Hand-over note: visit to the school robotics supplier

They run clubs where pupils build small robots and fight them on a bench. They want a tethered four-wheel fighter robot, sold as a construction kit that pupils bolt together, take apart and reuse. Volume is 10,000 kits a year.

**What it does**
- It rams and shoves. It must turn on the spot, run at 0.25 m/s or more and push with at least 2 N on a laminate bench.
- Whatever strikes first must meet the opponent no higher than 20 mm above the bench. The robot must not drag on the bench, even if a pupil leaves screws slack.

**Limits, built, without tether**
- 300 mm long, 150 mm wide, 110 mm high, 400 g.

**What it must survive**
- 20 N head-on at the front, 7 N sideways there, and a 50 N hand leaning on top, near the middle of one side.
- A wheel held still with the drive fully on.
- Dry classrooms, dust, children's hands. No sharp points as tested under ISO 8124-1.

**What it must fit**
- Their existing hand controller: four AA cells (6 V), a 1.1 A resettable fuse, and three reversing channels on a 1.5 m flat six-core cable with a 6P6C plug. Two channels are for this robot. The third is for a kicker on a second robot made from the same box, so its connection must be there.
- Construction sets already in the schools: holes on a 10 mm grid, M3 screws and nuts.

**Service**
- Wheels come off by hand. A dead motor is changed in class with a screwdriver: no soldering, no loose gears on the table.

Our shop has moulding with its own toolroom, presses, sheet-metal work, milling, turning, printing, wood and an assembly line. Suppliers cover castings, forgings, extrusions, springs, rubber, cold-formed parts, circuit boards, motors, cables and fasteners.

## Design

**What the bench and the controller allow**

I start with grip, because it caps everything the drive can do. I plan on 330 g. With soft tyres and a friction coefficient of 0.8, an assumption, all four wheels together push 0.8 × 0.33 × 9.81 = 2.6 N. The ram puts the centre of mass about 15 mm ahead of the middle of a 66 mm wheelbase, so the front wheels carry some 73% of the weight. Driving only those gives 1.9 N, under the 2 N asked. All four must drive.

Four motors would do that, but the extra torque is useless once the tyres slip. One motor a side, geared to both its wheels, needs half the motors and leads and suits the two channels. Steering is by running the sides unequally. The track is 122 mm against the 66 mm wheelbase, so turning on the spot takes about half the available grip along the wheels: sin(atan(33/61)) = 0.48.

The motor is a size 130 brushed type: 9,000 rpm free at 6 V, 1 mN m rated, 4.2 mN m stalled. On 53 mm tyres, 0.25 m/s is 90 rpm, so the ratio may be 100 at most. Slipping the tyres takes 1.3 N × 26.5 mm = 0.034 N m a side. At 65% gear efficiency the rated motor reaches that from a ratio of 53. I choose 75.6, which gives 119 rpm and 0.33 m/s.

At slip a motor draws about 0.19 A, from 0.07 A free and 0.8 A stalled. Each gets its own resettable fuse on the junction board, holding 0.25 A and tripping by 0.5 A, so a stalled side, at 0.59 A through cells, tether and fuse, switches itself off.

**Seventy-five to one in a flat case**

Width sets the gearbox. Two motors lie across the robot, end to end, between the gearcases, whose inner faces are 78 mm apart. Each side then adds a 14 mm case, a 2.4 mm gap and an 11 mm tyre, which comes to 133 mm.

The motor sits midway between the axles. Its 10-tooth pinion feeds two mirrored trains, so both wheels turn the same way. Each train has three 30:10 steps and a last one of 28:10.

With a wheel held, 4.2 mN m × 75.6 × 0.65 = 0.206 N m arrives at one axle. On the output gear's 8.4 mm pitch radius that is 24.6 N. The first stages' teeth, 1.2 mm wide at module 0.5, would see about 146 MPa from it (form factor 0.28), far beyond acetal. The last pair is therefore module 0.6 and 4.2 mm wide, at about 35 MPa. There is no clutch.

The gears are moulded acetal. Those between the motor's pinion and the output gears spin on 1.5 mm steel pins. The case grips the pins and sets the centre distances; the cover only backs their tips, in loose seats, so pins and screw bosses don't fight over its position. The 4 mm steel axles run in greased bores in the ABS. A 50 N hand over a gearbox, 10 mm ahead of its middle, puts at most 50 × 43 / 66 = 33 N on one wheel. At the axle's 3.3 mm groove, 7.1 mm from the middle of the tyre, that gives 33 × 7.1 / 3.5 mm³ = 67 MPa, a third of the 200 MPa or so at which soft C10C steel yields.

**One strip, one block, and a nose that stays up**

The frame has to be a construction set. Stamped strips of 1 mm steel would weigh about 11 g each against 5 g for moulded ABS. Over 17 strips that adds some 85 g and takes the robot to about 415 g. ABS also lets me mould nut pockets, so a screwdriver is the only tool, but for the cap nuts on the spikes.

Strips are 12 × 4 mm, with 12 holes or 7. A 15-hole strip in the same layout would make the robot about 315 mm long. Twelve long strips, five short ones and twelve identical L-shaped blocks build the whole frame. The short strip is 69.8 mm long and fits between rails 70 mm apart.

For the weapon I consider a powered lifter, but the third channel is promised to the kicker. So the ram is fixed. One strip a side on a single screw would hold only by friction, and a slack screw holds nothing. Instead an arm and a brace run from each nose block to two holes 20 mm apart on the front block, and this triangle holds its shape without tight screws.

A 20 N blow on an outer spike puts about 17 N on the nearer side. At slopes of 17° and 27° the arm carries some 42 N in compression. Its thinnest section, at a break groove, has 33 mm⁴, so it buckles near π² × 2,300 × 33 / 110² = 62 N. A 7 N side blow, shared by four strips held at one end only, gives 7/4 × 145 / 17 = 15 MPa at their rear nut pockets, about 145 mm from the spike tips. ABS yields near 40 MPa, but this leaves out the notch of the break grooves beside them.

Three M3 × 30 screws, 20 mm apart, are the spikes. They stand out 26 mm and their blunt ends are 2.3 mm across. Against children's hands and faces a bare end would be a thin steel projection, so each carries a domed M3 cap nut, 5 mm across the dome. A 5.5 mm spanner jams it on the screw's end while the screwdriver holds the head. It makes the spike 2 mm longer and must be tested for staying on. The braces pass outside the rails, so nylon spacers keep them flat.

One screw clamps gearcase ear, rail and front block together, and a peg on the case keys the block against turning. The case is symmetrical, so one mould serves both sides.

Above the gearboxes, two strips bridge the robot and carry a guard frame of 162 × 122 mm. The junction board stands on the rear bridge strip. Its jack opens to the rear, and it has four two-pin headers: two for the motors and two left free for the kicker. The motor leads loop forward, drop behind the front cross strip and run back between the motors.

**Making it, bolting it, mending it**

The least-used moulded piece runs at 20,000 a year and the block at 120,000, so every plastic piece we make is injection moulded, with draft on the strips, blocks and cases. The axles are cold-headed, which forms collar and square without cutting. Motors, pins, screws, nuts, spacers and connectors are bought.

We deliver the gearboxes closed. The pupil builds the chassis, lowers it between the gearboxes, pushes them home on their pegs and bolts them. Then come the ties, the deck with guard and board, the wheels and the plugs.

To change a motor, the pupil pulls its plug, takes out the ear and bridge screws, slackens the tie screws and draws the gearbox off sideways. A fingertip on a sprung tongue frees the motor. Its pinion is 5.95 mm across and leaves through the 6.05 mm bore, so the gears stay shut in. The new motor comes with pinion, leads and plug.

**Against the brief**

- Volume: met in the choice of processes, for 20,000 to 120,000 of each moulding.
- Size: met, 259 × 133 mm of 300 × 150, 91 mm high over the plugs and about 96 mm over the lead loops, of 110.
- Mass: met at the estimated 330 g of 400 g.
- Speed: 0.33 m/s free; to be tested under load and through the tether.
- Push: 2.6 N if friction is 0.8. It needs 0.62; to be tested, as is turning on the spot.
- Strike height: met going forward, about 13 mm where the cap nuts' domes meet a wall and 17 mm at their highest edge, of 20. In reverse the guard hits first, some 70 mm up; the buyer is to be asked whether that counts.
- No dragging: 7.6 mm clear when tight. With all play used up I estimate a 5 mm drop at the nose, leaving over 2 mm, and some 8 mm at the cap nuts, which sit 10 mm up, leaving about 2 mm; to be tested.
- 20 N, 7 N and 50 N: the arms in compression and the axle hold by the sums above; the grooves' notch and the bridge strips are to be worked out, and the whole load path is to be tested.
- Held wheel: about 35 MPa in the last teeth; to be tested.
- Children's hands: missed, as a wheel twisted by hand can break teeth.
- Sharp points: to be tested.
- Dust and reuse: the axle bores aren't sealed and the wheels' sprung jaws wear; both are to be tested.
- Controller: met at 6 V and, at slip, 2 × 0.19 = 0.38 A of 1.1 A; both sides stalled, up to 1.2 A, is to be tested.
- Kicker connection and M3: met, with two free headers and M3 screws.
- 10 mm grid: met by the strips and the blocks' main holes; the blocks' cross holes and the gearboxes' ear and tie screws lie off it, and the buyer must say if that will do.
- Wheels off by hand: I estimate 34 N; to be tested with children.
- Motor change: needs no soldering and no opening of the gears; sliding the new pinion blind into mesh is to be tested.

Without a clutch, more than about 0.4 N m forced on a wheel against a locked train, 15 N at the tread, can break teeth. A pupil who holds one wheel and twists the other on that side can reach that. Each output gear needs a slipping clutch on its axle, set between the stall's 0.206 N m and 0.4 N m. It may cost some of the 17 mm of width to spare, and whether it keeps its setting with grease about is to be tested.

Some weak spots stay open. At stall the third pin leans on its plastic seat, whose pressure is to be worked out. The ABS axle bores depend on grease, and need bushes if dust wears them. The tyres stand about 5 mm outside the guard, so side blows land on them; if wheels work loose, it must grow wider. Three screws hold the deck, and the fourth place stays empty; its nut is there, so the screw must be added.

The clutches aren't in the model below yet, and I hold back its release until they are.

design.py (build123d, millimetres) builds the pieces and their assembly, and ends with product, the parts list, where each made piece names the folder of its shop programs. Its other words: bodies: what moves as one, the first standing still; joins: how the copies of a body hold; joints: a tree, each at 0 in the pose drawn; couples: gears, screws, belts and cables; rolls: how it runs on the floor; cables: drawn only; order: each copy with the way it comes from, and how far; show: about six seconds of the product at work; along: threaded on before the wire is fixed; yearly: how many are made in a year; spec: the ratings, loads, sizes and flows of such a product; drives: what moves each axis. Part 1 of 2:

FILE: design.py
"""Tethered four-wheel fighter robot, bolted together from a school kit of strips and blocks."""
from collections import namedtuple
from itertools import accumulate
from math import acos, atan2, cos, degrees, hypot, pi, radians, sin, sqrt, tan

from build123d import *


# ---------------------------------------------------------------- kit grid and fasteners
PITCH = 10
DRAFT, BORE_DRAFT = 1, -0.55
M3, M3_HOLE, M3_LOOSE = 3, 3.2, 3.6  # ISO 273: fine holes locate the kit's pieces, coarse ones only let a screw pass
HEAD_D, HEAD_H = 5.6, 2.4  # ISO 7045 M3
NUT_AF, NUT_H = 5.5, 2.4  # ISO 4032 M3
CAP_H, CAP_R, CAP_BORE, CAP_DEPTH = 6, 2.5, 2.98, 4  # domed M3 cap nut, jammed on each spike's end
POCKET_AF, POCKET_DRAFT = 5.7, 3  # holds an ISO 4032 M3 nut, 6.01 over its corners at the least, against turning

# ---------------------------------------------------------------- strips
STRIP_W, STRIP_T, STRIP_FLOOR = 12, 4, 1.6
STRIP_CORNER, STRIP_EDGE = 2, 0.6
LONG_HOLES, LONG_END = 12, 6
SHORT_HOLES, SHORT_END, SHORT_CORNER = 7, 4.9, 1
GROOVE_W, GROOVE_ROOT, GROOVE_DEPTH = 1.1, 0.5, 0.8

# ---------------------------------------------------------------- corner block
BLOCK_W, BLOCK_T, BLOCK_CORNER, BLOCK_EDGE = 9, 10, 1, 0.5
LONG_LEG_CELLS, SHORT_LEG_CELL = [(0, 0), (PITCH, 0), (2 * PITCH, 0)], (0, PITCH)
BLOCK_CELLS = [*LONG_LEG_CELLS, SHORT_LEG_CELL]
CROSS_HOLE_AT = 1.5 * PITCH
RECESS_D, RECESS_MOUTH, RECESS_DEPTH, RECESS_AF = 6.9, 1.2, 4, 5.7
BRACE_SPACER_D, BRACE_SPACER_L = 5.5, RECESS_DEPTH + STRIP_T

# ---------------------------------------------------------------- wheel; z runs outward from the tyre's inner face
TYRE_R, TYRE_W, TYRE_SHOULDER, TYRE_STRETCH = 26.5, 11, 1, 0.45
TREAD_RIBS, TREAD_W, TREAD_H = 48, 1.9, 0.6
SIDEWALL_R, SIDEWALL_GROOVE = 24.4, 0.3
RIM_R, RIM_WALL, RIM_DRAFT = 22.5, 1.7, 3
BEAD_W, BEAD_H = 3.2, 0.6  # keeps the tyre on the rim
SPOKES, SPOKE_Z, SPOKE_PHASE = 5, 5.5, 42
SPOKE_ROWS = [(3, 0, 6.6, 4.4), (9, 0.6, 6, 4.2), (15, 0.4, 7, 4), (21.2, -1, 9.6, 4)]  # radius, sweep, width, thickness
HUB_D, HUB_TOP, HUB_BACK, HUB_WELL_D = 11, 10, 3, 8.6
# The wheel goes on and comes off by hand: a square socket takes the torque, and four sprung jaws click into the axle's groove
SOCKET_FLOOR, SQUARE_PLAY, JAW_ROOT, JAW_TIP, JAW_ROOT_T, JAW_TIP_T, JAW_SLIT, JAW_PLAY = 8.8, 0.06, 4.4, -1.6, 1.2, 0.8, 1, 0.03
JAW_BARB, JAW_CREST, JAW_ON_ANGLE, JAW_OFF_ANGLE = 0.3, 0.15, 30, 35  # about 27 N on and 34 N off
WHEELBASE, TYRE_GAP = 66, 2.4

# ---------------------------------------------------------------- gears
# There is no clutch: the last two stages are wide enough to stall the motor against a held wheel. Teeth, pins and bores are greased.
MODULE, OUTPUT_MODULE, PRESSURE_ANGLE, SHIFT, BACKLASH = 0.5, 0.6, 20, 0.25, 0.1
PINION_TEETH, WHEEL_TEETH, OUTPUT_TEETH, COMPOUNDS = 10, 30, 28, 3
RATIO = (WHEEL_TEETH / PINION_TEETH) ** COMPOUNDS * OUTPUT_TEETH / PINION_TEETH
FAST_W, THIRD_W, OUTPUT_W, GEAR_GAP, END_PLAY, FIRST_LAYER = 1.2, 2.2, 4.2, 0.4, 0.15, 2
LAYERS = list(accumulate((width + GEAR_GAP for width in (FAST_W, FAST_W, THIRD_W)), initial=FIRST_LAYER))
COMPOUND_L, THIRD_L = FAST_W + THIRD_W + 1.5 * GEAR_GAP, THIRD_W + GEAR_GAP + OUTPUT_W
COMPOUND_HUB_D, COMPOUND_HUB_L = 3.4, 3  # lengthens the bore, so that the thin wheel can't rock onto its neighbour
GATE_R, GATE_WELL_D, GATE_WELL_DEPTH = 4.6, 2.4, 0.4  # the gate's scar lies sunk in the gear's back, outside the ring that its neighbour's teeth sweep
TRAIN = [("Compound gear", COMPOUND_L + COMPOUND_HUB_L), ("Compound gear", COMPOUND_L + COMPOUND_HUB_L), ("Third gear", THIRD_L)]
PINION_L, PINION_OVERHANG, PINION_TIP_D, PINION_POINT = 5, 0.5, 5.95, 0.8  # its tips pass the motor's pilot bore, and its teeth end in a cone
PIN_D, PIN_L, PINS_Z, PIN_END_PLAY = 1.5, 12, (-1, 0.8, 2.1), 0.2  # ISO 2338 pin
PIN_PRESS_SEAT, PIN_SEAT, PIN_BORE = 1.48, 1.65, 1.65  # in the case, which places the pin; in the cover, which backs its tip under load; and in the gear
AXLE_D, AXLE_BORE, AXLE_CHAMFER, COLLAR_D, COLLAR_L = 4, 4.2, 0.3, 6, 1.2
SQUARE_AF, SQUARE_CORNER, AXLE_GROOVE_D, AXLE_GROOVE_W = 2.8, 0.2, 3.3, 1.4
# Pinion and output gear sit on straight knurls whose crests stand 0.25 over the shaft's diameter; the shafts are drawn plain
KNURL_PRESS, LEAD_IN, SEAT_LEAD_IN = 0.02, 0.3, 0.4
OUTPUT_Z = LAYERS[-1]
OUTPUT_HUB_D, OUTPUT_HUB_IN, OUTPUT_RIM_D, OUTPUT_DISH = 6.2, 3, 11.8, 0.9

# ---------------------------------------------------------------- size 130 motor; z runs along the shaft from the front face
MOTOR_D, MOTOR_FLATS, MOTOR_L, MOTOR_CAP = 20, 15, 25, 6.5
MOTOR_NOSE_D, MOTOR_NOSE, MOTOR_TAIL_D, MOTOR_TAIL = 6, 1.6, 10, 2
SHAFT_D, SHAFT_L = 2, 9.5
TAG_X, TAG_Y, TAG_W, TAG_T, TAG_L = 4, 6, 2, 0.4, 3.5
MOTOR_RPM, MOTOR_RATED, MOTOR_STALL, GEAR_EFFICIENCY = 9000, 0.001, 0.0042, 0.65  # at 6 V, N m

# ---------------------------------------------------------------- gearbox; x along the robot, y up from the axles, z outward
CASE_WALL, CASE_SEAM, CASE_T, CASE_EDGE = 1.5, 6, 14, 0.8
CASE_TOP, CASE_TOP_HALF, CASE_SHOULDER, CASE_ARCH_HALF, LOBE_R = 29, 18, 18, 8, 11
MOTOR_AT, MOTOR_Z = (0, 12), -6
SOCKET_L, SOCKET_WALL, PINION_HOLE, STOP_W, STOP_H = 15.5, 1.9, 7, 1.6, 1.5
SOCKET_PLAY, MOTOR_END_PLAY, GUIDE_RIB_R, GUIDE_RIB_L, GUIDE_PLAY = 0.15, 0.2, 0.65, 7.5, 0.03
SOCKET_RIBS = [(turn, MOTOR_D / 2, 0) for turn in (0, 180)] + [(turn, MOTOR_FLATS / 2, along) for turn, along in ((90, -4), (90, 4), (270, 0))]
NOSE_BOSS_D, NOSE_BORE, NOSE_BORE_L = 9.2, 6.05, 2  # centres the size 130 motor by its 6 mm nose
# A tongue under the socket hooks two barbs over the motor's end cap; a fingertip on its tab lets the motor out
TONGUE_W, TONGUE_T, TONGUE_GAP, TAB_L = 13, 1.7, 0.3, 7
BARB_X, BARB_W, BARB_H, BARB_L, WINDOW = 4.6, 3, 0.7, 2.7, 3.2
TRAIN_ANGLES = (10, -30)  # motor to first gear, first to second
PIN_BOSS_D, AXLE_BOSS_D, PAD_D, PAD_H = 3.5, 7, 6.5, 0.4
PIN_PAD_D, PIN_PAD_H, PIN_FLOOR = 4, 1.3, 1  # deepens the seats of the first pin in the case and the third in the cover
# One screw clamps ear, rail and front block, above the tyre. Both sides take the same case, so its rear ear is spare
EAR_AT, EAR_D, EAR_LEG, EAR_LEGS = (31.5, 29.5), 7.4, 1.7, 5.5
# A peg under the rail keys each chassis block by the recess in its short leg, so that neither can turn; no screw draws on it
PEG_D, PEG_L, PEG_ROOT_D, PEG_LIP = 5.6, 3.5, 8, 0.15
TAPPING_D, TAPPING_L, TAPPING_HEAD_D, TAPPING_HEAD_H = 2.2, 9.5, 4.2, 1.8
CASE_SCREWS = [(0, 4.6), (-40, 14.5), (40, 14.5)]
PILOT_D, SPIGOT_D, SPIGOT_H, SPIGOT_PLAY, SCREW_BOSS_D, SCREW_SEAT = 1.7, 4.6, 3, 0.1, 7, 11.8
TRAP_W, TRAP_H, TRAP_DEPTH, TRAP_WALL, TRAP_ROOF = 5.7, 2.6, 3.4, 1.2, 2.8  # captive ISO 4032 M3 nuts under the bridge
LEDGE_X, LEDGE_Y, LEDGE_ROOT, LEDGE_T, LEDGE_L = 17.5, 6, 9.8, 2.5, 13.5  # carries a tie strip, with a channel for an ISO 4032 M3 nut

# ---------------------------------------------------------------- chassis; x to the rear, y to the robot's right
BLOCK_Y = (SHORT_HOLES - 1) * PITCH / 2
BLOCK_IN, RAIL_Y = BLOCK_Y - BLOCK_T / 2, BLOCK_Y + BLOCK_T / 2
CASE_Y = RAIL_Y + STRIP_T
BLOCK_TILT = 22
RAIL_FRONT_HOLE, RAIL_REAR_HOLE = 2, 9
SPIKES_Y, SPIKE_L = (-2 * PITCH, 0, 2 * PITCH), 30
BRIDGE_X, RISER_Y = PITCH, CASE_Y + CASE_SEAM
RISER_Z = TYRE_R + CASE_TOP
BRIDGE_Z = RISER_Z + BLOCK_T
GUARD_Z = BRIDGE_Z + STRIP_T
GUARD_Y = (LONG_HOLES - 1) * PITCH / 2
GUARD_FRONT = -BRIDGE_X - 6 * PITCH
GUARD_REAR = GUARD_FRONT + (LONG_HOLES + 3) * PITCH

# ---------------------------------------------------------------- junction board; its origin lies midway between its screws
BOARD_T, BOARD_FRONT, BOARD_REAR, BOARD_W, BOARD_HOLE, BOARD_SCREW_Y = 1.6, -22.5, 4, 37.6, 3.2, 1.5 * PITCH
SPACER_D, SPACER_L = 4.5, 4
BOARD_Z = GUARD_Z + SPACER_L
JACK_AT, JACK_L, JACK_W, JACK_H = (3, 3), 13, 12.2, 14  # middle of the mouth's lower edge
JACK_STEP_L, JACK_STEP_H = 1.5, 1.2
PLUG_W, PLUG_H, PLUG_L, PLUG_OUT, PLUG_Z = 9.65, 6.6, 13, 2.5, 5.6  # 6P6C modular plug, IEC 60603-7
LATCH_W, LATCH_T, LATCH_DROP, LATCH_BARB, JACK_LIP = 3.2, 0.7, 2.2, 0.5, 1.5
JACK_PINS = [(-10.84 + 2.54 * (k % 2), 1.02 * (2.5 - k)) for k in range(6)]  # the pattern of a Wayconn MJEA-660X1
JACK_PEGS, JACK_PEG_D, JACK_PIN_D, JACK_DRILL = [(-6, -6), (-6, 6)], 2.2, 0.45, 0.9
HEADER_X, HEADER_PITCH, HEADER_PIN, HEADER_DRILL, PIN_TAIL = -18.5, 2.54, 0.64, 1.19, 3  # KK 254 two-pin header
HEADERS_Y = [-9.5 + 6.35 * k for k in range(4)]
HEADER_L, HEADER_W, HEADER_BASE, HEADER_WALL, HEADER_H = 5.8, 5.08, 3.2, 0.8, 10.5
HOUSING_L, HOUSING_W, HOUSING_H = 4.4, 5.6, 12.8
LANCE_W, LANCE_L, LANCE_Z, LANCE_DEPTH = 1.3, 4, 5, 0.5
WIRE_D, WIRE_SPACING, WIRE_BEND, TETHER_W, TETHER_T = 1.4, 1.9, 4.6, 6, 2

X, Y, Z = Vector(1, 0, 0), Vector(0, 1, 0), Vector(0, 0, 1)
SIDES = {"left": -1, "right": 1}
ENDS = {"front": -1, "rear": 1}
ON_BASE = (Align.CENTER, Align.CENTER, Align.MIN)
UNDER_BASE = (Align.CENTER, Align.CENTER, Align.MAX)


def polar(length, angle):
    return Vector(length * cos(radians(angle)), length * sin(radians(angle)))


def heading(v):
    return degrees(atan2(v.Y, v.X))


def apex(a, from_a, b, from_b):
    """The point at these distances from a and b, on the left of the way from a to b."""
    base = (b - a).length
    return a + polar(from_a, heading(b - a) + degrees(acos((from_a**2 + base**2 - from_b**2) / (2 * from_a * base))))


def level(z):
    return Plane.XY.offset(z)


def both(*points):
    """The points and their mirror images across the middle of the gearbox."""
    return [(end * x, y) for end in (-1, 1) for x, y, *_ in map(tuple, points)]


def posts(places, d, z0, z1, mode=Mode.ADD, draft=DRAFT):
    """Round bosses, or cored holes, d across at z0 and narrowing toward z1."""
    with BuildSketch(level(z0)) as sketch:
        with Locations(*places):
            Circle(d / 2)
    return extrude(sketch.sketch, abs(z1 - z0), dir=Z * (z1 - z0), taper=draft, mode=mode)


def lead_ins(places, d, z, way, size=SEAT_LEAD_IN):
    """45 degree mouths at height z, on holes d across that run from there up (way 1) or down (way -1)."""
    posts(places, d + 2 * size, z, z + way * (size + 0.1), Mode.SUBTRACT, draft=45)


# ================================================================ the chassis in side view: (x, height)
# The front block is fixed to the gearcase by ear and peg, the rear block by its peg and the rail.
FRONT_LEG, FRONT_UP = polar(1, BLOCK_TILT), polar(1, BLOCK_TILT + 90)
RAIL_FRONT = Vector(-EAR_AT[0], TYRE_R + EAR_AT[1])
FRONT_CORNER, FRONT_TOP = RAIL_FRONT - FRONT_UP * PITCH, RAIL_FRONT + FRONT_UP * PITCH
FRONT_PEG = FRONT_CORNER + FRONT_LEG * PITCH
REAR_PEG = Vector(-FRONT_PEG.X, FRONT_PEG.Y)
RAIL_REAR = apex(RAIL_FRONT, (RAIL_REAR_HOLE - RAIL_FRONT_HOLE) * PITCH, REAR_PEG, hypot(PITCH, 2 * PITCH))
RAIL_WAY = (RAIL_REAR - RAIL_FRONT).normalized()
RAIL_START = RAIL_FRONT - RAIL_WAY * RAIL_FRONT_HOLE * PITCH
REAR_LEAN = heading(RAIL_REAR - REAR_PEG) + degrees(atan2(1, 2))
REAR_UP, REAR_LEG = polar(1, REAR_LEAN), polar(1, REAR_LEAN + 90)
REAR_CORNER = REAR_PEG - REAR_LEG * PITCH
# Arm, brace and front block make a closed triangle. With the play of every hole and peg used up, the nose sinks 5 and is still 2 clear of the floor.
NOSE = apex(FRONT_CORNER, (LONG_HOLES - 1) * PITCH, FRONT_TOP, (LONG_HOLES - 1) * PITCH)
ARM_WAY, BRACE_WAY = (FRONT_CORNER - NOSE).normalized(), (FRONT_TOP - NOSE).normalized()
NOSE_UP = polar(1, heading(BRACE_WAY) + 90)


# ================================================================ strips and blocks
def groove_sketch(places):
    """Break grooves across a strip's plain face, seen from its edge."""
    with BuildSketch(Plane.XZ) as sketch:
        with Locations(*places):
            Polygon((-GROOVE_W / 2, -1), (GROOVE_W / 2, -1), (GROOVE_W / 2, -0.1), (GROOVE_ROOT / 2, GROOVE_DEPTH),
                    (-GROOVE_ROOT / 2, GROOVE_DEPTH), (-GROOVE_W / 2, -0.1), align=None)
    return sketch.sketch


def strip_grooves(holes):
    return [((k + 0.5) * PITCH, 0) for k in range(holes - 1)]


def strip(holes, end, corner):
    """First hole at the origin, plain face on z = 0, nut pockets on top."""
    places = [(k * PITCH, 0) for k in range(holes)]
    span = (holes - 1) * PITCH
    with BuildPart() as part:
        with BuildSketch():
            with Locations((span / 2, 0)):
                RectangleRounded(span + 2 * end, STRIP_W, corner)
        extrude(amount=STRIP_T, taper=DRAFT)
        fillet(part.edges().group_by(Axis.Z)[-1], STRIP_EDGE)
        with BuildSketch(level(STRIP_FLOOR)):
            with Locations(*places):
                RegularPolygon(POCKET_AF / 2, 6, major_radius=False)
        extrude(amount=STRIP_T, taper=-POCKET_DRAFT, mode=Mode.SUBTRACT)
        with Locations(*places):
            Hole(M3_HOLE / 2)
        extrude(groove_sketch(strip_grooves(holes)), STRIP_W, both=True, mode=Mode.SUBTRACT)
    return part.part


def make_long_strip():
    return strip(LONG_HOLES, LONG_END, STRIP_CORNER)


def make_short_strip():
    return strip(SHORT_HOLES, SHORT_END, SHORT_CORNER)


def make_corner_block():
    """Corner cell at the origin, long leg along x, short leg along y; both faces take a nut or a screw head."""
    half, top = BLOCK_W / 2, BLOCK_T / 2
    with BuildPart() as part:
        with BuildSketch() as outline:
            Polygon((-half, -half), (2 * PITCH + half, -half), (2 * PITCH + half, half), (half, half), (half, PITCH + half), (-half, PITCH + half), align=None)
            fillet(outline.vertices(), BLOCK_CORNER)
        extrude(amount=top, taper=DRAFT / 2)
        fillet(part.edges().group_by(Axis.Z)[-1], BLOCK_EDGE)
        posts(BLOCK_CELLS, RECESS_D, top, top - RECESS_MOUTH, Mode.SUBTRACT)
        with BuildSketch(level(top - RECESS_DEPTH)):
            with Locations(*LONG_LEG_CELLS):
                RegularPolygon(RECESS_AF / 2, 6, major_radius=False, rotation=90)
            with Locations(SHORT_LEG_CELL):
                RegularPolygon(RECESS_AF / 2, 6, major_radius=False)
        extrude(amount=RECESS_DEPTH, taper=-DRAFT, mode=Mode.SUBTRACT)
        mirror(about=Plane.XY)
        posts(BLOCK_CELLS, M3_HOLE, top - RECESS_DEPTH, RECESS_DEPTH - top, Mode.SUBTRACT, BORE_DRAFT)
        with Locations((CROSS_HOLE_AT, 0)):
            Cylinder(M3_HOLE / 2, 2 * BLOCK_W, rotation=(90, 0, 0), mode=Mode.SUBTRACT)
    return part.part


# ================================================================ wheel
JAW_BORE_R, BARB_R = AXLE_D / 2 + JAW_PLAY, AXLE_D / 2 - JAW_BARB
BARB_START = JAW_TIP + (JAW_BARB + LEAD_IN / 2) / tan(radians(JAW_ON_ANGLE))
BARB_END = BARB_START + JAW_CREST + (JAW_BARB + JAW_PLAY) / tan(radians(JAW_OFF_ANGLE))


def make_wheel():
    lean = tan(radians(RIM_DRAFT))
    bore, ease = RIM_R - RIM_WALL, tan(radians(DRAFT))
    with BuildPart() as part:
        with BuildSketch(Plane.XZ) as rim:
            Polygon((bore, 0), (bore - lean * SPOKE_Z, SPOKE_Z), (bore, TYRE_W), (RIM_R, TYRE_W), (RIM_R + ease * 3, SPOKE_Z + BEAD_W / 2),
                    (RIM_R + BEAD_H, SPOKE_Z + BEAD_W / 4), (RIM_R + BEAD_H + ease, SPOKE_Z), (RIM_R + BEAD_H, SPOKE_Z - BEAD_W / 4),
                    (RIM_R + ease * 5, SPOKE_Z - BEAD_W / 2), (RIM_R, 0), align=None)
            fillet(rim.vertices().filter_by(lambda v: abs(v.X - bore) < 0.01), STRIP_EDGE)
        revolve(axis=Axis.Z)
        with BuildSketch(Plane.XZ) as hub:
            Polygon((0, HUB_BACK), (HUB_D / 2 - 0.1, HUB_BACK), (HUB_D / 2, SPOKE_Z), (HUB_D / 2 - 0.3, HUB_TOP), (0, HUB_TOP), align=None)
            fillet(hub.vertices().group_by(Axis.Y)[-1].sort_by(Axis.X)[-1], 1.2)
        revolve(axis=Axis.Z)
        for radius, sweep, width, thickness in SPOKE_ROWS:
            with BuildSketch(Plane.YZ.offset(radius)):
                with BuildLine():
                    for face in (1, -1):
                        ThreePointArc((sweep - width / 2, SPOKE_Z), (sweep, SPOKE_Z + face * thickness / 2), (sweep + width / 2, SPOKE_Z))
                make_face()
        spoke = loft(mode=Mode.PRIVATE)
        with PolarLocations(0, SPOKES):
            add(spoke)
        posts([(0, 0)], HUB_WELL_D, HUB_BACK, JAW_ROOT, Mode.SUBTRACT, draft=3 * DRAFT)
        with BuildSketch(Plane.XZ):
            Polygon((JAW_BORE_R, JAW_ROOT), (JAW_BORE_R, BARB_END), (BARB_R, BARB_START + JAW_CREST), (BARB_R, BARB_START), (AXLE_D / 2 + LEAD_IN / 2, JAW_TIP),
                    (JAW_BORE_R + JAW_TIP_T, JAW_TIP), (JAW_BORE_R + JAW_ROOT_T, JAW_ROOT), align=None)
        revolve(axis=Axis.Z)
        with BuildSketch(level(JAW_ROOT)):  # the slits lead the square's corners into the socket
            for turn in (-45, 45):
                Rectangle(HUB_WELL_D - 1, JAW_SLIT, rotation=turn)
        extrude(amount=JAW_ROOT - JAW_TIP, dir=-Z, taper=BORE_DRAFT, mode=Mode.SUBTRACT)
        with BuildSketch(level(JAW_ROOT)):
            RectangleRounded(SQUARE_AF + SQUARE_PLAY, SQUARE_AF + SQUARE_PLAY, SQUARE_CORNER)
        extrude(amount=SOCKET_FLOOR - JAW_ROOT, mode=Mode.SUBTRACT)
        lead_ins([(0, 0)], SQUARE_AF + SQUARE_PLAY, JAW_ROOT, 1, LEAD_IN)
    return part.part


def make_tyre():
    """Moulded a little smaller than the rim, over which it is stretched."""
    bore, crown = RIM_R - TYRE_STRETCH, TYRE_R - TREAD_H
    with BuildPart() as part:
        with BuildSketch(Plane.XZ) as band:
            Polygon((bore, 0), (crown, 0), (crown, TYRE_W), (bore, TYRE_W), (bore, SPOKE_Z + BEAD_W / 2 + 0.2), (bore + BEAD_H, SPOKE_Z + BEAD_W / 4),
                    (bore + BEAD_H, SPOKE_Z - BEAD_W / 4), (bore, SPOKE_Z - BEAD_W / 2 - 0.2), align=None)
            fillet(band.vertices().group_by(Axis.X)[-1], TYRE_SHOULDER)
            with Locations((SIDEWALL_R, 0), (SIDEWALL_R, TYRE_W)):
                RegularPolygon(SIDEWALL_GROOVE, 4, mode=Mode.SUBTRACT)
        revolve(axis=Axis.Z)
        with BuildSketch(Plane.XZ):
            Polygon((crown - 0.3, TYRE_SHOULDER + 0.1), (TYRE_R, TYRE_SHOULDER + TREAD_H), (TYRE_R, TYRE_W - TYRE_SHOULDER - TREAD_H),
                    (crown - 0.3, TYRE_W - TYRE_SHOULDER - 0.1), align=None)
        rib_angle = degrees(TREAD_W / TYRE_R)
        rib = revolve(axis=Axis.Z, revolution_arc=rib_angle, mode=Mode.PRIVATE)
        with PolarLocations(0, TREAD_RIBS, start_angle=-rib_angle / 2):
            add(rib)
    return part.part


# ================================================================ gears
def gear_sketch(teeth, shift, module=MODULE, tip_d=None):
    """Involute teeth with round roots, the first on the x axis."""
    pitch_r, pressure = module * teeth / 2, radians(PRESSURE_ANGLE)
    base_r, tip_r = pitch_r * cos(pressure), pitch_r + module * (1 + shift)
    foot_r, root_r = tip_r - 2 * module, tip_r - 2.25 * module
    tip_r = tip_d / 2 if tip_d else tip_r
    thickness = module * (pi / 2 + 2 * shift * tan(pressure)) - BACKLASH / 2

    def half_angle(r):
        a = acos(min(base_r / r, 1))
        return degrees(thickness / 2 / pitch_r + tan(pressure) - pressure - tan(a) + a)

    start = max(base_r, foot_r)
    radii = [start + (tip_r - start) * f for f in (0, 0.15, 0.4, 0.7, 1)]
    with BuildSketch() as sketch:
        with BuildLine():
            for k in range(teeth):
                middle, step = 360 * k / teeth, 360 / teeth
                for flank in (-1, 1):
                    Spline(*(polar(r, middle + flank * half_angle(r)) for r in radii))
                    if foot_r < start:
                        Line(*(polar(r, middle + flank * half_angle(r)) for r in (foot_r, start)))
                ThreePointArc(*(polar(tip_r, middle + f * half_angle(tip_r)) for f in (-1, 0, 1)))
                ThreePointArc(polar(foot_r, middle + half_angle(foot_r)), polar(root_r, middle + step / 2), polar(foot_r, middle + step - half_angle(foot_r)))
        make_face()
    return sketch.sketch


def gear_bore(d, z0, z1):
    with Locations((0, 0, z0)):
        Cylinder(d / 2, z1 - z0, align=ON_BASE, mode=Mode.SUBTRACT)
        Cone(d / 2 + LEAD_IN, d / 2, LEAD_IN, align=ON_BASE, mode=Mode.SUBTRACT)


def make_pinion():
    with BuildPart() as part:
        extrude(gear_sketch(PINION_TEETH, SHIFT, tip_d=PINION_TIP_D), PINION_L)
        with BuildSketch(Plane.XZ):
            Polygon((PINION_TIP_D / 2 - PINION_POINT, PINION_L), (PINION_TIP_D / 2 + PINION_POINT, PINION_L - 2 * PINION_POINT), (PINION_TIP_D / 2 + PINION_POINT, PINION_L), align=None)
        revolve(axis=Axis.Z, mode=Mode.SUBTRACT)
        gear_bore(SHAFT_D - KNURL_PRESS, 0, PINION_L)
    return part.part


def compound(width, length, pinion_module, hub=0):
    with BuildPart() as part:
        extrude(gear_sketch(WHEEL_TEETH, -SHIFT), width)
        extrude(gear_sketch(PINION_TEETH, SHIFT, pinion_module), length)
        if hub:
            posts([(0, 0)], COMPOUND_HUB_D, length, length + hub)
        posts([(GATE_R, 0)], GATE_WELL_D, 0, GATE_WELL_DEPTH, Mode.SUBTRACT, draft=30)
        gear_bore(PIN_BORE, 0, length + hub)
    return part.part


def make_compound_gear():
    return compound(FAST_W, COMPOUND_L, MODULE, COMPOUND_HUB_L)


def make_third_gear():
    return compound(THIRD_W, THIRD_L, OUTPUT_MODULE)


def make_output_gear():
    with BuildPart() as part:
        extrude(gear_sketch(OUTPUT_TEETH, -SHIFT, OUTPUT_MODULE), OUTPUT_W)
        for face, web in ((0, OUTPUT_DISH), (OUTPUT_W, OUTPUT_W - OUTPUT_DISH)):
            posts([(0, 0)], OUTPUT_RIM_D, face, web, Mode.SUBTRACT, draft=20)
        posts([(0, 0)], OUTPUT_HUB_D, OUTPUT_DISH, -OUTPUT_HUB_IN, draft=DRAFT / 2)
        posts([(0, 0)], OUTPUT_HUB_D, OUTPUT_W - OUTPUT_DISH, OUTPUT_W)
        gear_bore(AXLE_D - KNURL_PRESS, -OUTPUT_HUB_IN, OUTPUT_W)
    return part.part


# Along the axle from its inner end, which is flush with the case
WHEEL_Z, COLLAR_TOP = CASE_T + TYRE_GAP, OUTPUT_Z - OUTPUT_HUB_IN
AXLE_L, SQUARE_START, GROOVE_END = WHEEL_Z + SOCKET_FLOOR, WHEEL_Z + JAW_ROOT - END_PLAY, WHEEL_Z + BARB_END - JAW_PLAY
AXLE_KNURL = (COLLAR_TOP + 1, OUTPUT_Z + OUTPUT_W - 1)
AXLE_PROFILE = [(0, 0), (AXLE_D / 2 - AXLE_CHAMFER, 0), (AXLE_D / 2, AXLE_CHAMFER), (AXLE_D / 2, COLLAR_TOP - COLLAR_L), (COLLAR_D / 2, COLLAR_TOP - COLLAR_L),
                (COLLAR_D / 2, COLLAR_TOP), (AXLE_D / 2, COLLAR_TOP), (AXLE_D / 2, SQUARE_START - AXLE_CHAMFER), (SQUARE_AF / sqrt(2) - SQUARE_CORNER / 2, SQUARE_START),
                (SQUARE_AF / sqrt(2) - SQUARE_CORNER / 2, AXLE_L - 2 * AXLE_CHAMFER), (SQUARE_AF / 2 - AXLE_CHAMFER / 2, AXLE_L), (0, AXLE_L)]


def make_axle():
    """Its collar bears on the case as the wheel is pushed on, and through the output gear on the cover as it is pulled off."""
    with BuildPart() as part:
        with BuildSketch(Plane.XZ):
            Polygon(*AXLE_PROFILE, align=None)
            with Locations((AXLE_GROOVE_D / 2, GROOVE_END)):
                Rectangle(AXLE_D, AXLE_GROOVE_W, align=(Align.MIN, Align.MAX), mode=Mode.SUBTRACT)
        revolve(axis=Axis.Z)
        with BuildSketch(level(SQUARE_START)):
            Circle(AXLE_D)
            Rectangle(SQUARE_AF, SQUARE_AF, mode=Mode.SUBTRACT)
        extrude(amount=AXLE_L - SQUARE_START, mode=Mode.SUBTRACT)
    return part.part


def make_gear_pin():
    with BuildPart() as part:
        Cylinder(PIN_D / 2, PIN_L, align=ON_BASE)
        chamfer(part.edges().filter_by(GeomType.CIRCLE), PIN_D / 10)
    return part.part


# ================================================================ gearbox
CENTRES, OUTPUT_CENTRES = MODULE * (PINION_TEETH + WHEEL_TEETH) / 2, OUTPUT_MODULE * (PINION_TEETH + OUTPUT_TEETH) / 2
AXLE_AT = Vector(WHEELBASE / 2, 0)
PINS_AT = [Vector(MOTOR_AT) + polar(CENTRES, TRAIN_ANGLES[0])]
PINS_AT.append(PINS_AT[0] + polar(CENTRES, TRAIN_ANGLES[1]))
PINS_AT.append(apex(PINS_AT[1], CENTRES, AXLE_AT, OUTPUT_CENTRES))
TRAP_Y = CASE_TOP - TRAP_ROOF
PEG_AT = (REAR_PEG.X, REAR_PEG.Y - TYRE_R)
MOTOR_UNDERSIDE, STOP_Z, BARB_Z = MOTOR_AT[1] - MOTOR_FLATS / 2, MOTOR_Z + MOTOR_END_PLAY, MOTOR_Z - MOTOR_L


def case_sketch(z, inset=0):
    """The arched outline: a lobe round each axle, square ends, sloping shoulders and a flat top."""
    end = AXLE_AT.X + LOBE_R
    foot = AXLE_AT + polar(LOBE_R, 180 + degrees(acos(LOBE_R / (AXLE_AT.X - CASE_ARCH_HALF))))
    with BuildSketch(level(z)) as sketch:
        with BuildLine():
            Polyline((0, 0), (CASE_ARCH_HALF, 0), foot)
            ThreePointArc(foot, (AXLE_AT.X, -LOBE_R), (end, 0))
            Polyline((end, 0), (end, CASE_SHOULDER), (CASE_TOP_HALF, CASE_TOP), (0, CASE_TOP))
            mirror(about=Plane.YZ)
        make_face()
        for x, y, radius in ((CASE_ARCH_HALF, 0, 12), (end, CASE_SHOULDER, 3), (CASE_TOP_HALF, CASE_TOP, 8)):
            fillet(sketch.vertices().filter_by(lambda v: hypot(abs(v.X) - x, v.Y - y) < 0.01), radius)
        if inset:
            offset(amount=-inset)
    return sketch.sketch


def motor_sketch(z, grow=0, at=(0, 0)):
    """The section of a size 130 can."""
    with BuildSketch(level(z)) as sketch:
        with Locations(at):
            Circle(MOTOR_D / 2 + grow)
            Rectangle(2 * MOTOR_D, MOTOR_FLATS + 2 * grow, mode=Mode.INTERSECT)
    return sketch.sketch


def shell_half(face):
    """What case and cover share: the tray from the seam to their face, and half of each nut trap."""
    way = 1 if face > CASE_SEAM else -1
    depth, floor = abs(face - CASE_SEAM), face - way * CASE_WALL
    with BuildPart() as part:
        extrude(case_sketch(CASE_SEAM), depth, dir=Z * way, taper=DRAFT)
        fillet(part.edges().group_by(Axis.Z)[-(way > 0)], CASE_EDGE)
        extrude(case_sketch(CASE_SEAM, CASE_WALL), depth - CASE_WALL, dir=Z * way, taper=DRAFT, mode=Mode.SUBTRACT)
        fillet(part.edges().filter_by_position(Axis.Z, floor - 0.01, floor + 0.01), CASE_WALL / 4)
        for end in (-1, 1):
            with BuildSketch(level(floor)):
                with Locations((end * BRIDGE_X, CASE_TOP - 1)):
                    Rectangle(TRAP_W + 2 * TRAP_WALL, TRAP_ROOF + TRAP_H + TRAP_WALL - 1, align=(Align.CENTER, Align.MAX))
            extrude(amount=depth - CASE_WALL, dir=Z * -way, taper=DRAFT)
        with BuildSketch(level(CASE_SEAM)):
            with Locations(*both((BRIDGE_X, TRAP_Y))):
                Rectangle(TRAP_W, TRAP_H, align=(Align.CENTER, Align.MAX))
        extrude(amount=depth - CASE_WALL, dir=Z * way, taper=DRAFT / 2, mode=Mode.SUBTRACT)
        with BuildSketch(level(floor)):
            with Locations(*both((BRIDGE_X, TRAP_Y - TRAP_H / 2))):
                Rectangle(TRAP_WALL, TRAP_H + TRAP_WALL)
        extrude(amount=depth - CASE_WALL - TRAP_DEPTH, dir=Z * -way, taper=DRAFT)
        add(trap_screw_ways(), mode=Mode.SUBTRACT)
    return part.part


def trap_screw_ways():
    """The bridge screws come down in the seam, half in the case and half in the cover."""
    with BuildPart() as part:
        with Locations(*((end * BRIDGE_X, TRAP_Y - 0.5, CASE_SEAM) for end in (-1, 1))):
            Cylinder(M3_LOOSE / 2, 8, rotation=(90, 0, 0))
    return part.part


def barb_windows():
    """The room from each of the tongue's barbs up through the floor, by which the mould reaches the barb."""
    with BuildPart() as part:
        with BuildSketch(level(BARB_Z)):
            with Locations(*both((BARB_X, MOTOR_UNDERSIDE - TONGUE_GAP))):
                Rectangle(WINDOW, WINDOW, align=(Align.CENTER, Align.MIN))
        extrude(amount=CASE_WALL - BARB_Z, taper=-DRAFT / 2)
    return part.part


def tongue():
    """It carries on the socket's floor. Its barbs are drawn back to the socket, and the windows cut them to length."""
    top, barb_top, ease = MOTOR_UNDERSIDE - TONGUE_GAP, MOTOR_UNDERSIDE + BARB_H, tan(radians(DRAFT / 2))
    reach = 1 - SOCKET_L - BARB_Z
    with BuildPart() as part:
        with BuildSketch(level(BARB_Z + reach)):
            with Locations(*both((BARB_X, barb_top + reach * ease))):
                Rectangle(BARB_W + 2 * reach * ease, BARB_H + TONGUE_T, align=(Align.CENTER, Align.MAX))
        extrude(amount=reach + BARB_L, dir=-Z, taper=DRAFT / 2)
        with BuildSketch(Plane.YZ):
            Polygon((barb_top + 0.1, BARB_Z - 0.3), (top - 0.3, BARB_Z - BARB_L - 0.1), (barb_top + 0.1, BARB_Z - BARB_L - 0.1), align=None)
        extrude(amount=MOTOR_D, both=True, mode=Mode.SUBTRACT)
        with BuildSketch():
            with Locations((0, top + SOCKET_L * ease)):
                Rectangle(TONGUE_W, TONGUE_T + 2 * SOCKET_L * ease, align=(Align.CENTER, Align.MAX))
        extrude(amount=TAB_L - BARB_Z, dir=-Z, taper=DRAFT / 2)
    return part.part


def ears():
    """An eye on two legs over each shoulder of the case."""
    with BuildPart() as part:
        posts(both(EAR_AT), EAR_D, CASE_SEAM, 0)
        with BuildSketch(level(CASE_SEAM)):
            with Locations(*both(*((EAR_AT[0] + leg * EAR_LEGS / 2, EAR_AT[1]) for leg in (-1, 1)))):
                Rectangle(EAR_LEG, PITCH, align=(Align.CENTER, Align.MAX))
        extrude(amount=CASE_SEAM, dir=-Z, taper=DRAFT)
        extrude(case_sketch(0, CASE_WALL / 2), CASE_SEAM, dir=Z, mode=Mode.SUBTRACT)
        posts(both(EAR_AT), M3_HOLE, 0, CASE_SEAM, Mode.SUBTRACT, BORE_DRAFT)
        lead_ins(both(EAR_AT), M3_HOLE, CASE_SEAM, -1, LEAD_IN)
    return part.part


def pegs():
    """Half round, with a flat that lies along the rail's lower edge."""
    with BuildPart() as part:
        posts(both(PEG_AT), PEG_ROOT_D, 0, -STRIP_T)
        posts(both(PEG_AT), PEG_D, -STRIP_T, -STRIP_T - PEG_L, draft=-BORE_DRAFT)
        chamfer(part.edges().group_by(Axis.Z)[0], SEAT_LEAD_IN)
        with BuildSketch():
            for end in (-1, 1):
                with Locations(Location((end * PEG_AT[0], PEG_AT[1] + PEG_LIP), -end * heading(RAIL_WAY))):
                    Rectangle(2 * PEG_ROOT_D, PEG_ROOT_D, align=(Align.CENTER, Align.MIN))
        extrude(amount=STRIP_T + PEG_L, dir=-Z, taper=BORE_DRAFT, mode=Mode.SUBTRACT)
    return part.part


def spigots():
    """The screw bosses, whose chamfered ends find the cover before the pins do."""
    with BuildPart() as part:
        with Locations(*((x, y, CASE_WALL) for x, y in CASE_SCREWS)):
            length = CASE_SEAM + SPIGOT_H - CASE_WALL
            Cone(SPIGOT_D / 2, SPIGOT_D / 2 + length * tan(radians(BORE_DRAFT)), length, align=ON_BASE)
        chamfer(part.edges().filter_by(GeomType.CIRCLE).group_by(Axis.Z)[-1], SEAT_LEAD_IN)
    return part.part


def make_gearcase():
    """The inner half, with the motor's socket, the chassis' ears and pegs, and a ledge for each tie strip."""
    tray = shell_half(0)
    with BuildPart() as part:
        add(tray)
        extrude(motor_sketch(0, SOCKET_WALL, MOTOR_AT), SOCKET_L, dir=-Z, taper=0.7 * DRAFT)
        extrude(motor_sketch(0, SOCKET_PLAY, MOTOR_AT), SOCKET_L, dir=-Z, taper=-0.6 * DRAFT, mode=Mode.SUBTRACT)
        chamfer(part.faces().sort_by(Axis.Z)[0].inner_wires()[0].edges(), LEAD_IN)
        ribs = [Pos(MOTOR_AT) * Rot(0, 0, turn) * Pos(reach, along) for turn, reach, along in SOCKET_RIBS]
        with BuildSketch():  # five ribs stop the motor and go on to guide its can, which slides in between them
            with Locations(*ribs):
                Rectangle(2 * STOP_H, STOP_W)
            add(motor_sketch(0, SOCKET_WALL / 2, MOTOR_AT), mode=Mode.INTERSECT)
        extrude(amount=-STOP_Z, dir=-Z, taper=DRAFT)
        with Locations(*(rib * Pos(GUIDE_RIB_R + GUIDE_PLAY, 0, STOP_Z) for rib in ribs)):
            Cylinder(GUIDE_RIB_R, GUIDE_RIB_L, align=UNDER_BASE)
            with Locations((0, 0, -GUIDE_RIB_L)):
                Cone(0.2, GUIDE_RIB_R, 1.5, align=UNDER_BASE)
        posts([MOTOR_AT], NOSE_BOSS_D, 0, STOP_Z)
        add(tongue())
        add(barb_windows(), mode=Mode.SUBTRACT)
        with BuildSketch():
            with Locations((LEDGE_ROOT, LEDGE_Y)):
                Rectangle(LEDGE_X + TRAP_W / 2 + CASE_WALL - LEDGE_ROOT, LEDGE_T, align=(Align.MIN, Align.MIN))
            with Locations(*((LEDGE_X + wall * (TRAP_W + CASE_WALL) / 2, LEDGE_Y) for wall in (-1, 1))):
                Rectangle(CASE_WALL, LEDGE_T + NUT_H, align=(Align.CENTER, Align.MIN))
            mirror(about=Plane.YZ)
        extrude(amount=LEDGE_L, dir=-Z, taper=DRAFT / 2)
        with BuildSketch(Plane.XZ):
            with Locations(*both((LEDGE_X, BLOCK_Y - CASE_Y))):
                Circle(M3_HOLE / 2)
                Polygon((-M3_HOLE / 2, 0), (-M3_LOOSE / 2, -LEDGE_L / 2), (M3_LOOSE / 2, -LEDGE_L / 2), (M3_HOLE / 2, 0), align=None)
        extrude(amount=LEDGE_Y + 2 * LEDGE_T, dir=Y, mode=Mode.SUBTRACT)
        add(ears())
        add(pegs())
        posts(both(PINS_AT[0]), PIN_PAD_D, 0, PINS_Z[0] - PIN_FLOOR)
        for at, layer, pin_z in zip(PINS_AT, LAYERS, PINS_Z):
            posts(both(at), PIN_BOSS_D, CASE_WALL, layer - END_PLAY, draft=DRAFT / 2)
            posts(both(at), PIN_PRESS_SEAT, pin_z, layer - END_PLAY, Mode.SUBTRACT, draft=0)
            lead_ins(both(at), PIN_PRESS_SEAT, layer - END_PLAY, -1, LEAD_IN)
        top = COLLAR_TOP - COLLAR_L - END_PLAY
        posts(both(AXLE_AT), AXLE_BOSS_D, CASE_WALL, top)
        posts(both(AXLE_AT), AXLE_BORE, 0, top, Mode.SUBTRACT, BORE_DRAFT)
        lead_ins(both(AXLE_AT), AXLE_BORE, top, -1, LEAD_IN)
        add(spigots())
        with BuildSketch(level(CASE_WALL)):  # ties each screw boss to the wall beside it
            for at, toward in zip(CASE_SCREWS, (270, 180, 0)):
                with Locations(Location(at, toward)):
                    Rectangle(SCREW_BOSS_D / 2 - 0.1, SPIGOT_D - 0.4, align=(Align.MIN, Align.CENTER))
        extrude(amount=CASE_SEAM - CASE_WALL, taper=DRAFT)
        posts(CASE_SCREWS, PILOT_D, CASE_WALL, CASE_SEAM + SPIGOT_H, Mode.SUBTRACT, BORE_DRAFT)
        lead_ins(CASE_SCREWS, PILOT_D, CASE_SEAM + SPIGOT_H, -1)
        posts([MOTOR_AT], PINION_HOLE, CASE_WALL, STOP_Z + NOSE_BORE_L, Mode.SUBTRACT, draft=3 * DRAFT)
        posts([MOTOR_AT], NOSE_BORE, STOP_Z, STOP_Z + NOSE_BORE_L, Mode.SUBTRACT, draft=0)
        lead_ins([MOTOR_AT], NOSE_BORE, STOP_Z, 1, LEAD_IN)
    return part.part


def make_gearcase_cover():
    floor, socket = CASE_T - CASE_WALL, CASE_SEAM + SPIGOT_H
    tray = shell_half(CASE_T)
    with BuildPart() as part:
        add(tray)
        posts(both(PINS_AT[0], AXLE_AT), PAD_D, CASE_T, CASE_T + PAD_H, draft=20)
        posts(both(PINS_AT[-1]), PIN_PAD_D, CASE_T, CASE_T + PIN_PAD_H, draft=20)
        for at, layer, (piece, length), pin_z in zip(PINS_AT, LAYERS, TRAIN, PINS_Z):
            top = layer + length + END_PLAY
            posts(both(at), PIN_BOSS_D, floor, top, draft=DRAFT / 2)
            posts(both(at), PIN_SEAT, pin_z + PIN_L + PIN_END_PLAY, top, Mode.SUBTRACT, BORE_DRAFT)
            lead_ins(both(at), PIN_SEAT, top, 1)
        top = OUTPUT_Z + OUTPUT_W + END_PLAY
        posts(both(AXLE_AT), AXLE_BOSS_D, floor, top)
        posts(both(AXLE_AT), AXLE_BORE, top, CASE_T + PAD_H, Mode.SUBTRACT, draft=0)
        lead_ins(both(AXLE_AT), AXLE_BORE, top, 1, LEAD_IN)
        posts(CASE_SCREWS, SCREW_BOSS_D, floor, CASE_SEAM)
        posts(CASE_SCREWS, SPIGOT_D + SPIGOT_PLAY, CASE_SEAM, socket, Mode.SUBTRACT, -BORE_DRAFT)
        lead_ins(CASE_SCREWS, SPIGOT_D + SPIGOT_PLAY, CASE_SEAM, 1, LEAD_IN)
        posts(CASE_SCREWS, TAPPING_HEAD_D + 0.6, CASE_T, SCREW_SEAT, Mode.SUBTRACT)
        posts(CASE_SCREWS, TAPPING_D + 0.3, socket, SCREW_SEAT, Mode.SUBTRACT, draft=0)
    return part.part


# ================================================================ bought parts
def pan_screw(d, length, head_d, head_h, point):
    """Cross-recessed pan head on z = 0, shank toward -z."""
    with BuildPart() as part:
        with BuildSketch(Plane.XZ):
            with BuildLine():
                Polyline((0.29 * head_d, head_h), (0, head_h), (0, -length), (d / 2 - point[0], -length), (d / 2, point[1] - length), (d / 2, 0), (head_d / 2, 0), (head_d / 2, 0.45 * head_h))
                RadiusArc((head_d / 2, 0.45 * head_h), (0.29 * head_d, head_h), -0.7 * head_h)
            make_face()
        revolve(axis=Axis.Z)
        for turn in (0, 90):
            with BuildSketch(Plane.XZ.rotated((0, 0, turn))):
                Polygon((-0.08 * head_d, 0.35 * head_h), (0.08 * head_d, 0.35 * head_h), (0.27 * head_d, head_h), (-0.27 * head_d, head_h), align=None)
            extrude(amount=0.12 * d, both=True, mode=Mode.SUBTRACT)
    return part.part


def make_screw(length):
    return pan_screw(M3, length, HEAD_D, HEAD_H, (0.35, 0.35))


def make_case_screw():
    return pan_screw(TAPPING_D, TAPPING_L, TAPPING_HEAD_D, TAPPING_HEAD_H, (0.9, 1.8))


def make_nut():
    with BuildPart() as part:
        with BuildSketch():
            RegularPolygon(NUT_AF / 2, 6, major_radius=False)
            Circle(M3 / 2, mode=Mode.SUBTRACT)
        extrude(amount=NUT_H)
        with BuildSketch(Plane.XZ):
            Polygon((0, 0), (NUT_AF / 2 - 0.05, 0), (NUT_AF / 2 + 0.55, 0.4), (NUT_AF / 2 + 0.55, NUT_H - 0.4), (NUT_AF / 2 - 0.05, NUT_H), (0, NUT_H), align=None)
        revolve(axis=Axis.Z, mode=Mode.INTERSECT)
    return part.part


def make_cap_nut():
    """Open end on z = 0; the screw's end bears on the floor of the bore."""
    hexagon, shoulder = make_nut(), CAP_H - CAP_R
    with BuildPart() as part:
        add(hexagon)
        with BuildSketch(Plane.XZ):
            with BuildLine():
                Polyline((0, CAP_H), (0, 0), (CAP_R, 0), (CAP_R, shoulder))
                ThreePointArc((CAP_R, shoulder), (CAP_R / sqrt(2), shoulder + CAP_R / sqrt(2)), (0, CAP_H))
            make_face()
        revolve(axis=Axis.Z)
        Cylinder(CAP_BORE / 2, CAP_DEPTH, align=ON_BASE, mode=Mode.SUBTRACT)
    return part.part


def spacer(d, length):
    with BuildPart() as part:
        Cylinder(d / 2, length, align=ON_BASE)
        Hole(BOARD_HOLE / 2)
    return part.part


def make_board_spacer():
    return spacer(SPACER_D, SPACER_L)


def make_brace_spacer():
    return spacer(BRACE_SPACER_D, BRACE_SPACER_L)


def make_motor_can():
    with BuildPart() as part:
        extrude(motor_sketch(0), MOTOR_L - MOTOR_CAP, dir=-Z)
        fillet(part.edges().group_by(Axis.Z)[-1], 0.6)
        Cylinder(MOTOR_NOSE_D / 2, MOTOR_NOSE, align=ON_BASE)
        Hole(SHAFT_D / 2 + 0.03)
    return part.part


def make_motor_cap():
    """The brush cap with its two solder tags."""
    with BuildPart() as part:
        extrude(motor_sketch(MOTOR_CAP - MOTOR_L), MOTOR_CAP, dir=-Z)
        fillet(part.edges().group_by(Axis.Z)[0], 0.2)
        with Locations((0, 0, -MOTOR_L)):
            Cylinder(MOTOR_TAIL_D / 2, MOTOR_TAIL, align=UNDER_BASE)
            with Locations(*both((TAG_X, TAG_Y))):
                Box(TAG_W, TAG_T, TAG_L, align=UNDER_BASE)
            Cylinder(SHAFT_D / 2 + 0.03, MOTOR_CAP, align=ON_BASE, mode=Mode.SUBTRACT)
    return part.part


def make_motor_rotor():
    with BuildPart() as part:
        with Locations((0, 0, SHAFT_L)):
            Cylinder(SHAFT_D / 2, SHAFT_L + MOTOR_L - END_PLAY, align=UNDER_BASE)
        chamfer(part.edges().sort_by(Axis.Z)[-1], 0.2)
    return part.part

def make_capacitor():
    """A ceramic disc whose legs lie on the motor's tags."""
    disc, thick, lead = 4.5, 2, 0.5
    with BuildPart() as part:
        with Locations((0, disc / 2, 0)):
            Cylinder(disc / 2, thick)
        fillet(part.edges().filter_by(GeomType.CIRCLE), 0.8)
        with Locations((0, lead / 2 + 0.3, 0)):
            Cylinder(lead / 2, 2 * TAG_X + TAG_W, rotation=(0, 90, 0))
    return part.part


def make_jack():
    """Mouth at x = 0, facing +x; it stands on z = 0."""
    deep, ramp = PLUG_L - PLUG_OUT, PLUG_Z - LATCH_DROP - LATCH_T
    with BuildPart() as part:
        Box(JACK_L, JACK_W, JACK_H, align=(Align.MAX, Align.CENTER, Align.MIN))
        chamfer(part.edges().group_by(Axis.Z)[-1], 0.4)
        with Locations((-JACK_L, 0, JACK_H)):  # the contact insert ends below the top of the shell
            Box(JACK_STEP_L, JACK_W, JACK_STEP_H, align=(Align.MIN, Align.CENTER, Align.MAX), mode=Mode.SUBTRACT)
        with Locations((0, 0, PLUG_Z - 0.05)):
            Box(deep, PLUG_W + 0.2, PLUG_H + 0.1, align=(Align.MAX, Align.CENTER, Align.MIN), mode=Mode.SUBTRACT)
        with BuildSketch(Plane.XZ):
            Polygon((0, PLUG_Z), (-deep, PLUG_Z), (-deep, ramp - 1), (-JACK_LIP, ramp - 1), (-JACK_LIP, ramp), (0, ramp), align=None)
        extrude(amount=LATCH_W / 2 + 0.4, both=True, mode=Mode.SUBTRACT)
        posts(JACK_PINS, JACK_PIN_D, 0, -PIN_TAIL, draft=0)
        posts(JACK_PEGS, JACK_PEG_D, JACK_PEG_D, -PIN_TAIL, draft=0)
    return part.part


def make_tether_plug():
    """Drawn where it sits in the jack; its latch hooks behind the jack's lip."""
    nose, under = PLUG_OUT - PLUG_L, PLUG_Z - LATCH_DROP - LATCH_T
    with BuildPart() as part:
        with Locations((PLUG_OUT, 0, PLUG_Z)):
            Box(PLUG_L, PLUG_W, PLUG_H, align=(Align.MAX, Align.CENTER, Align.MIN))
        with Locations((PLUG_OUT, 0, PLUG_Z + PLUG_H / 2)):
            Box(PLUG_L - 4, TETHER_W + 0.6, TETHER_T + 0.4, align=(Align.MAX, Align.CENTER, Align.CENTER), mode=Mode.SUBTRACT)
        with BuildSketch(Plane.XZ):
            Polygon((nose + 0.3, PLUG_Z), (nose + 0.3, PLUG_Z - LATCH_T), (-JACK_LIP - 1, under - LATCH_BARB), (-JACK_LIP - 0.05, under - LATCH_BARB),
                    (-JACK_LIP - 0.05, under), (PLUG_OUT + 1, under), (PLUG_OUT + 1, under + LATCH_T), (-JACK_LIP - 2, under + LATCH_T), (nose + 2, PLUG_Z), align=None)
        extrude(amount=LATCH_W / 2, both=True)
    return part.part


HEADER_PINS = [(0, -HEADER_PITCH / 2), (0, HEADER_PITCH / 2)]


def make_header():
    """Its locking wall stands on the +x side."""
    back = HEADER_L / 2
    with BuildPart() as part:
        Box(HEADER_L, HEADER_W, HEADER_BASE, align=ON_BASE)
        with BuildSketch(Plane.XZ):
            Polygon((back - HEADER_WALL, 0), (back, 0), (back, HEADER_H), (back - HEADER_WALL, HEADER_H), (back - HEADER_WALL - 0.4, HEADER_H - 1.5),
                    (back - HEADER_WALL, HEADER_H - 2.2), align=None)
        extrude(amount=HEADER_W / 2, both=True)
        with Locations(*((x, y, -PIN_TAIL) for x, y in HEADER_PINS)):
            Box(HEADER_PIN, HEADER_PIN, PIN_TAIL + HEADER_H, align=ON_BASE)
    return part.part


def make_motor_plug():
    """Drawn where it sits on its header; a notch in its back takes the header's barb."""
    back = HEADER_L / 2 - HEADER_WALL - 0.05
    with BuildPart() as part:
        with Locations((back, 0, HEADER_BASE)):
            Box(HOUSING_L, HOUSING_W, HOUSING_H, align=(Align.MAX, Align.CENTER, Align.MIN))
        with Locations((back, 0, HEADER_H - 2.2)):
            Box(0.45, HOUSING_W, 2.4, align=(Align.MAX, Align.CENTER, Align.MIN), mode=Mode.SUBTRACT)
        with Locations(*((x, y, HEADER_BASE) for x, y in HEADER_PINS)):
            Box(HEADER_PIN + 0.04, HEADER_PIN + 0.04, HOUSING_H, align=ON_BASE, mode=Mode.SUBTRACT)
        with Locations(*((x, y, HEADER_H) for x, y in HEADER_PINS)):
            Box(2.4, 1.8, HOUSING_H, align=ON_BASE, mode=Mode.SUBTRACT)
        with Locations(*((back - HOUSING_L, y, LANCE_Z) for x, y in HEADER_PINS)):  # a window for each contact's lance
            Box(LANCE_DEPTH, LANCE_W, LANCE_L, align=(Align.MIN, Align.CENTER, Align.MIN), mode=Mode.SUBTRACT)
    return part.part


def make_junction_board():
    with BuildPart() as part:
        with BuildSketch():
            with Locations(((BOARD_FRONT + BOARD_REAR) / 2, 0)):
                Rectangle(BOARD_REAR - BOARD_FRONT, BOARD_W)
            with Locations((0, -BOARD_SCREW_Y), (0, BOARD_SCREW_Y)):
                Circle(BOARD_HOLE / 2, mode=Mode.SUBTRACT)
            with Locations(JACK_AT):
                with Locations(*JACK_PINS):
                    Circle(JACK_DRILL / 2, mode=Mode.SUBTRACT)
                with Locations(*JACK_PEGS):
                    Circle(JACK_PEG_D / 2 + 0.05, mode=Mode.SUBTRACT)
            with Locations(*((HEADER_X, y) for y in HEADERS_Y)):
                with Locations(*HEADER_PINS):
                    Circle(HEADER_DRILL / 2, mode=Mode.SUBTRACT)
        extrude(amount=BOARD_T)
    return part.part


# ================================================================ places
def side(point, y=0):
    return Vector(point.X, y, point.Y)


def frame(origin, x_dir, z_dir):
    return Plane(origin, x_dir=x_dir, z_dir=z_dir).location


def block_place(corner, long_leg, short_leg):
    return frame(corner, long_leg, long_leg.cross(short_leg))


# Blocks that stand upright: corner cell, long leg, short leg. Each pair carries a short strip on its back.
UPRIGHTS = {"front": (FRONT_CORNER, FRONT_UP, FRONT_LEG), "rear": (REAR_CORNER, REAR_UP, REAR_LEG), "nose": (NOSE, NOSE_UP, BRACE_WAY)}
CROSS_HOLES = {name: corner + up * CROSS_HOLE_AT for name, (corner, up, leg) in UPRIGHTS.items()}
TIE_Z = TYRE_R + LEDGE_Y
BOARD_PLACE = Pos(BRIDGE_X, 0, BOARD_Z)
JACK_PLACE = BOARD_PLACE * Pos(*JACK_AT, BOARD_T)
HEADER_PLACES = [BOARD_PLACE * Pos(HEADER_X, y, BOARD_T) for y in HEADERS_Y]
MOTOR_HEADERS = {"left": 0, "right": 2}
BOXES = {name: frame((0, s * CASE_Y, TYRE_R), X * -s, Y * s) for name, s in SIDES.items()}
MOTOR_PLACES = {name: box * Pos(*MOTOR_AT, MOTOR_Z) for name, box in BOXES.items()}

# ---------------------------------------------------------------- every copy: its piece, the job it does, its place
Copy = namedtuple("Copy", "piece job place")
COPIES = []


def put(piece, job, place):
    COPIES.append(Copy(piece, job, place))


def places(piece):
    return [c.place for c in COPIES if c.piece == piece]


def named(piece, *jobs):
    """The names of this piece's copies that do these jobs; "Screw" stands for all its lengths."""
    count, names = {}, []
    for c in COPIES:
        count[c.piece] = count.get(c.piece, 0) + 1
        if c.piece.partition(" M3x")[0] == piece and c.job in jobs:
            names.append(f"{c.piece}-{count[c.piece]}")
    return names


def one(piece, job):
    return named(piece, job)[0]


BOLT_WAYS = {}


def bolt(job, length, seat, way, grip, corners):
    """A screw whose head bears on seat, and its nut a grip further on, with two corners along the given direction."""
    put(f"Screw M3x{length}", job, frame(seat, corners, -way))
    put("Nut", job, frame(seat + way * grip, corners, way))
    BOLT_WAYS[job] = way


def meshed(driver_at, driver_turn, at, teeth):
    """How far a gear at this place is turned, so that it meshes with its driving pinion."""
    line = heading(at - driver_at)
    return line + 180 + 180 / teeth + (line - driver_turn) * PINION_TEETH / teeth


TO_RECESS = BLOCK_T - RECESS_DEPTH
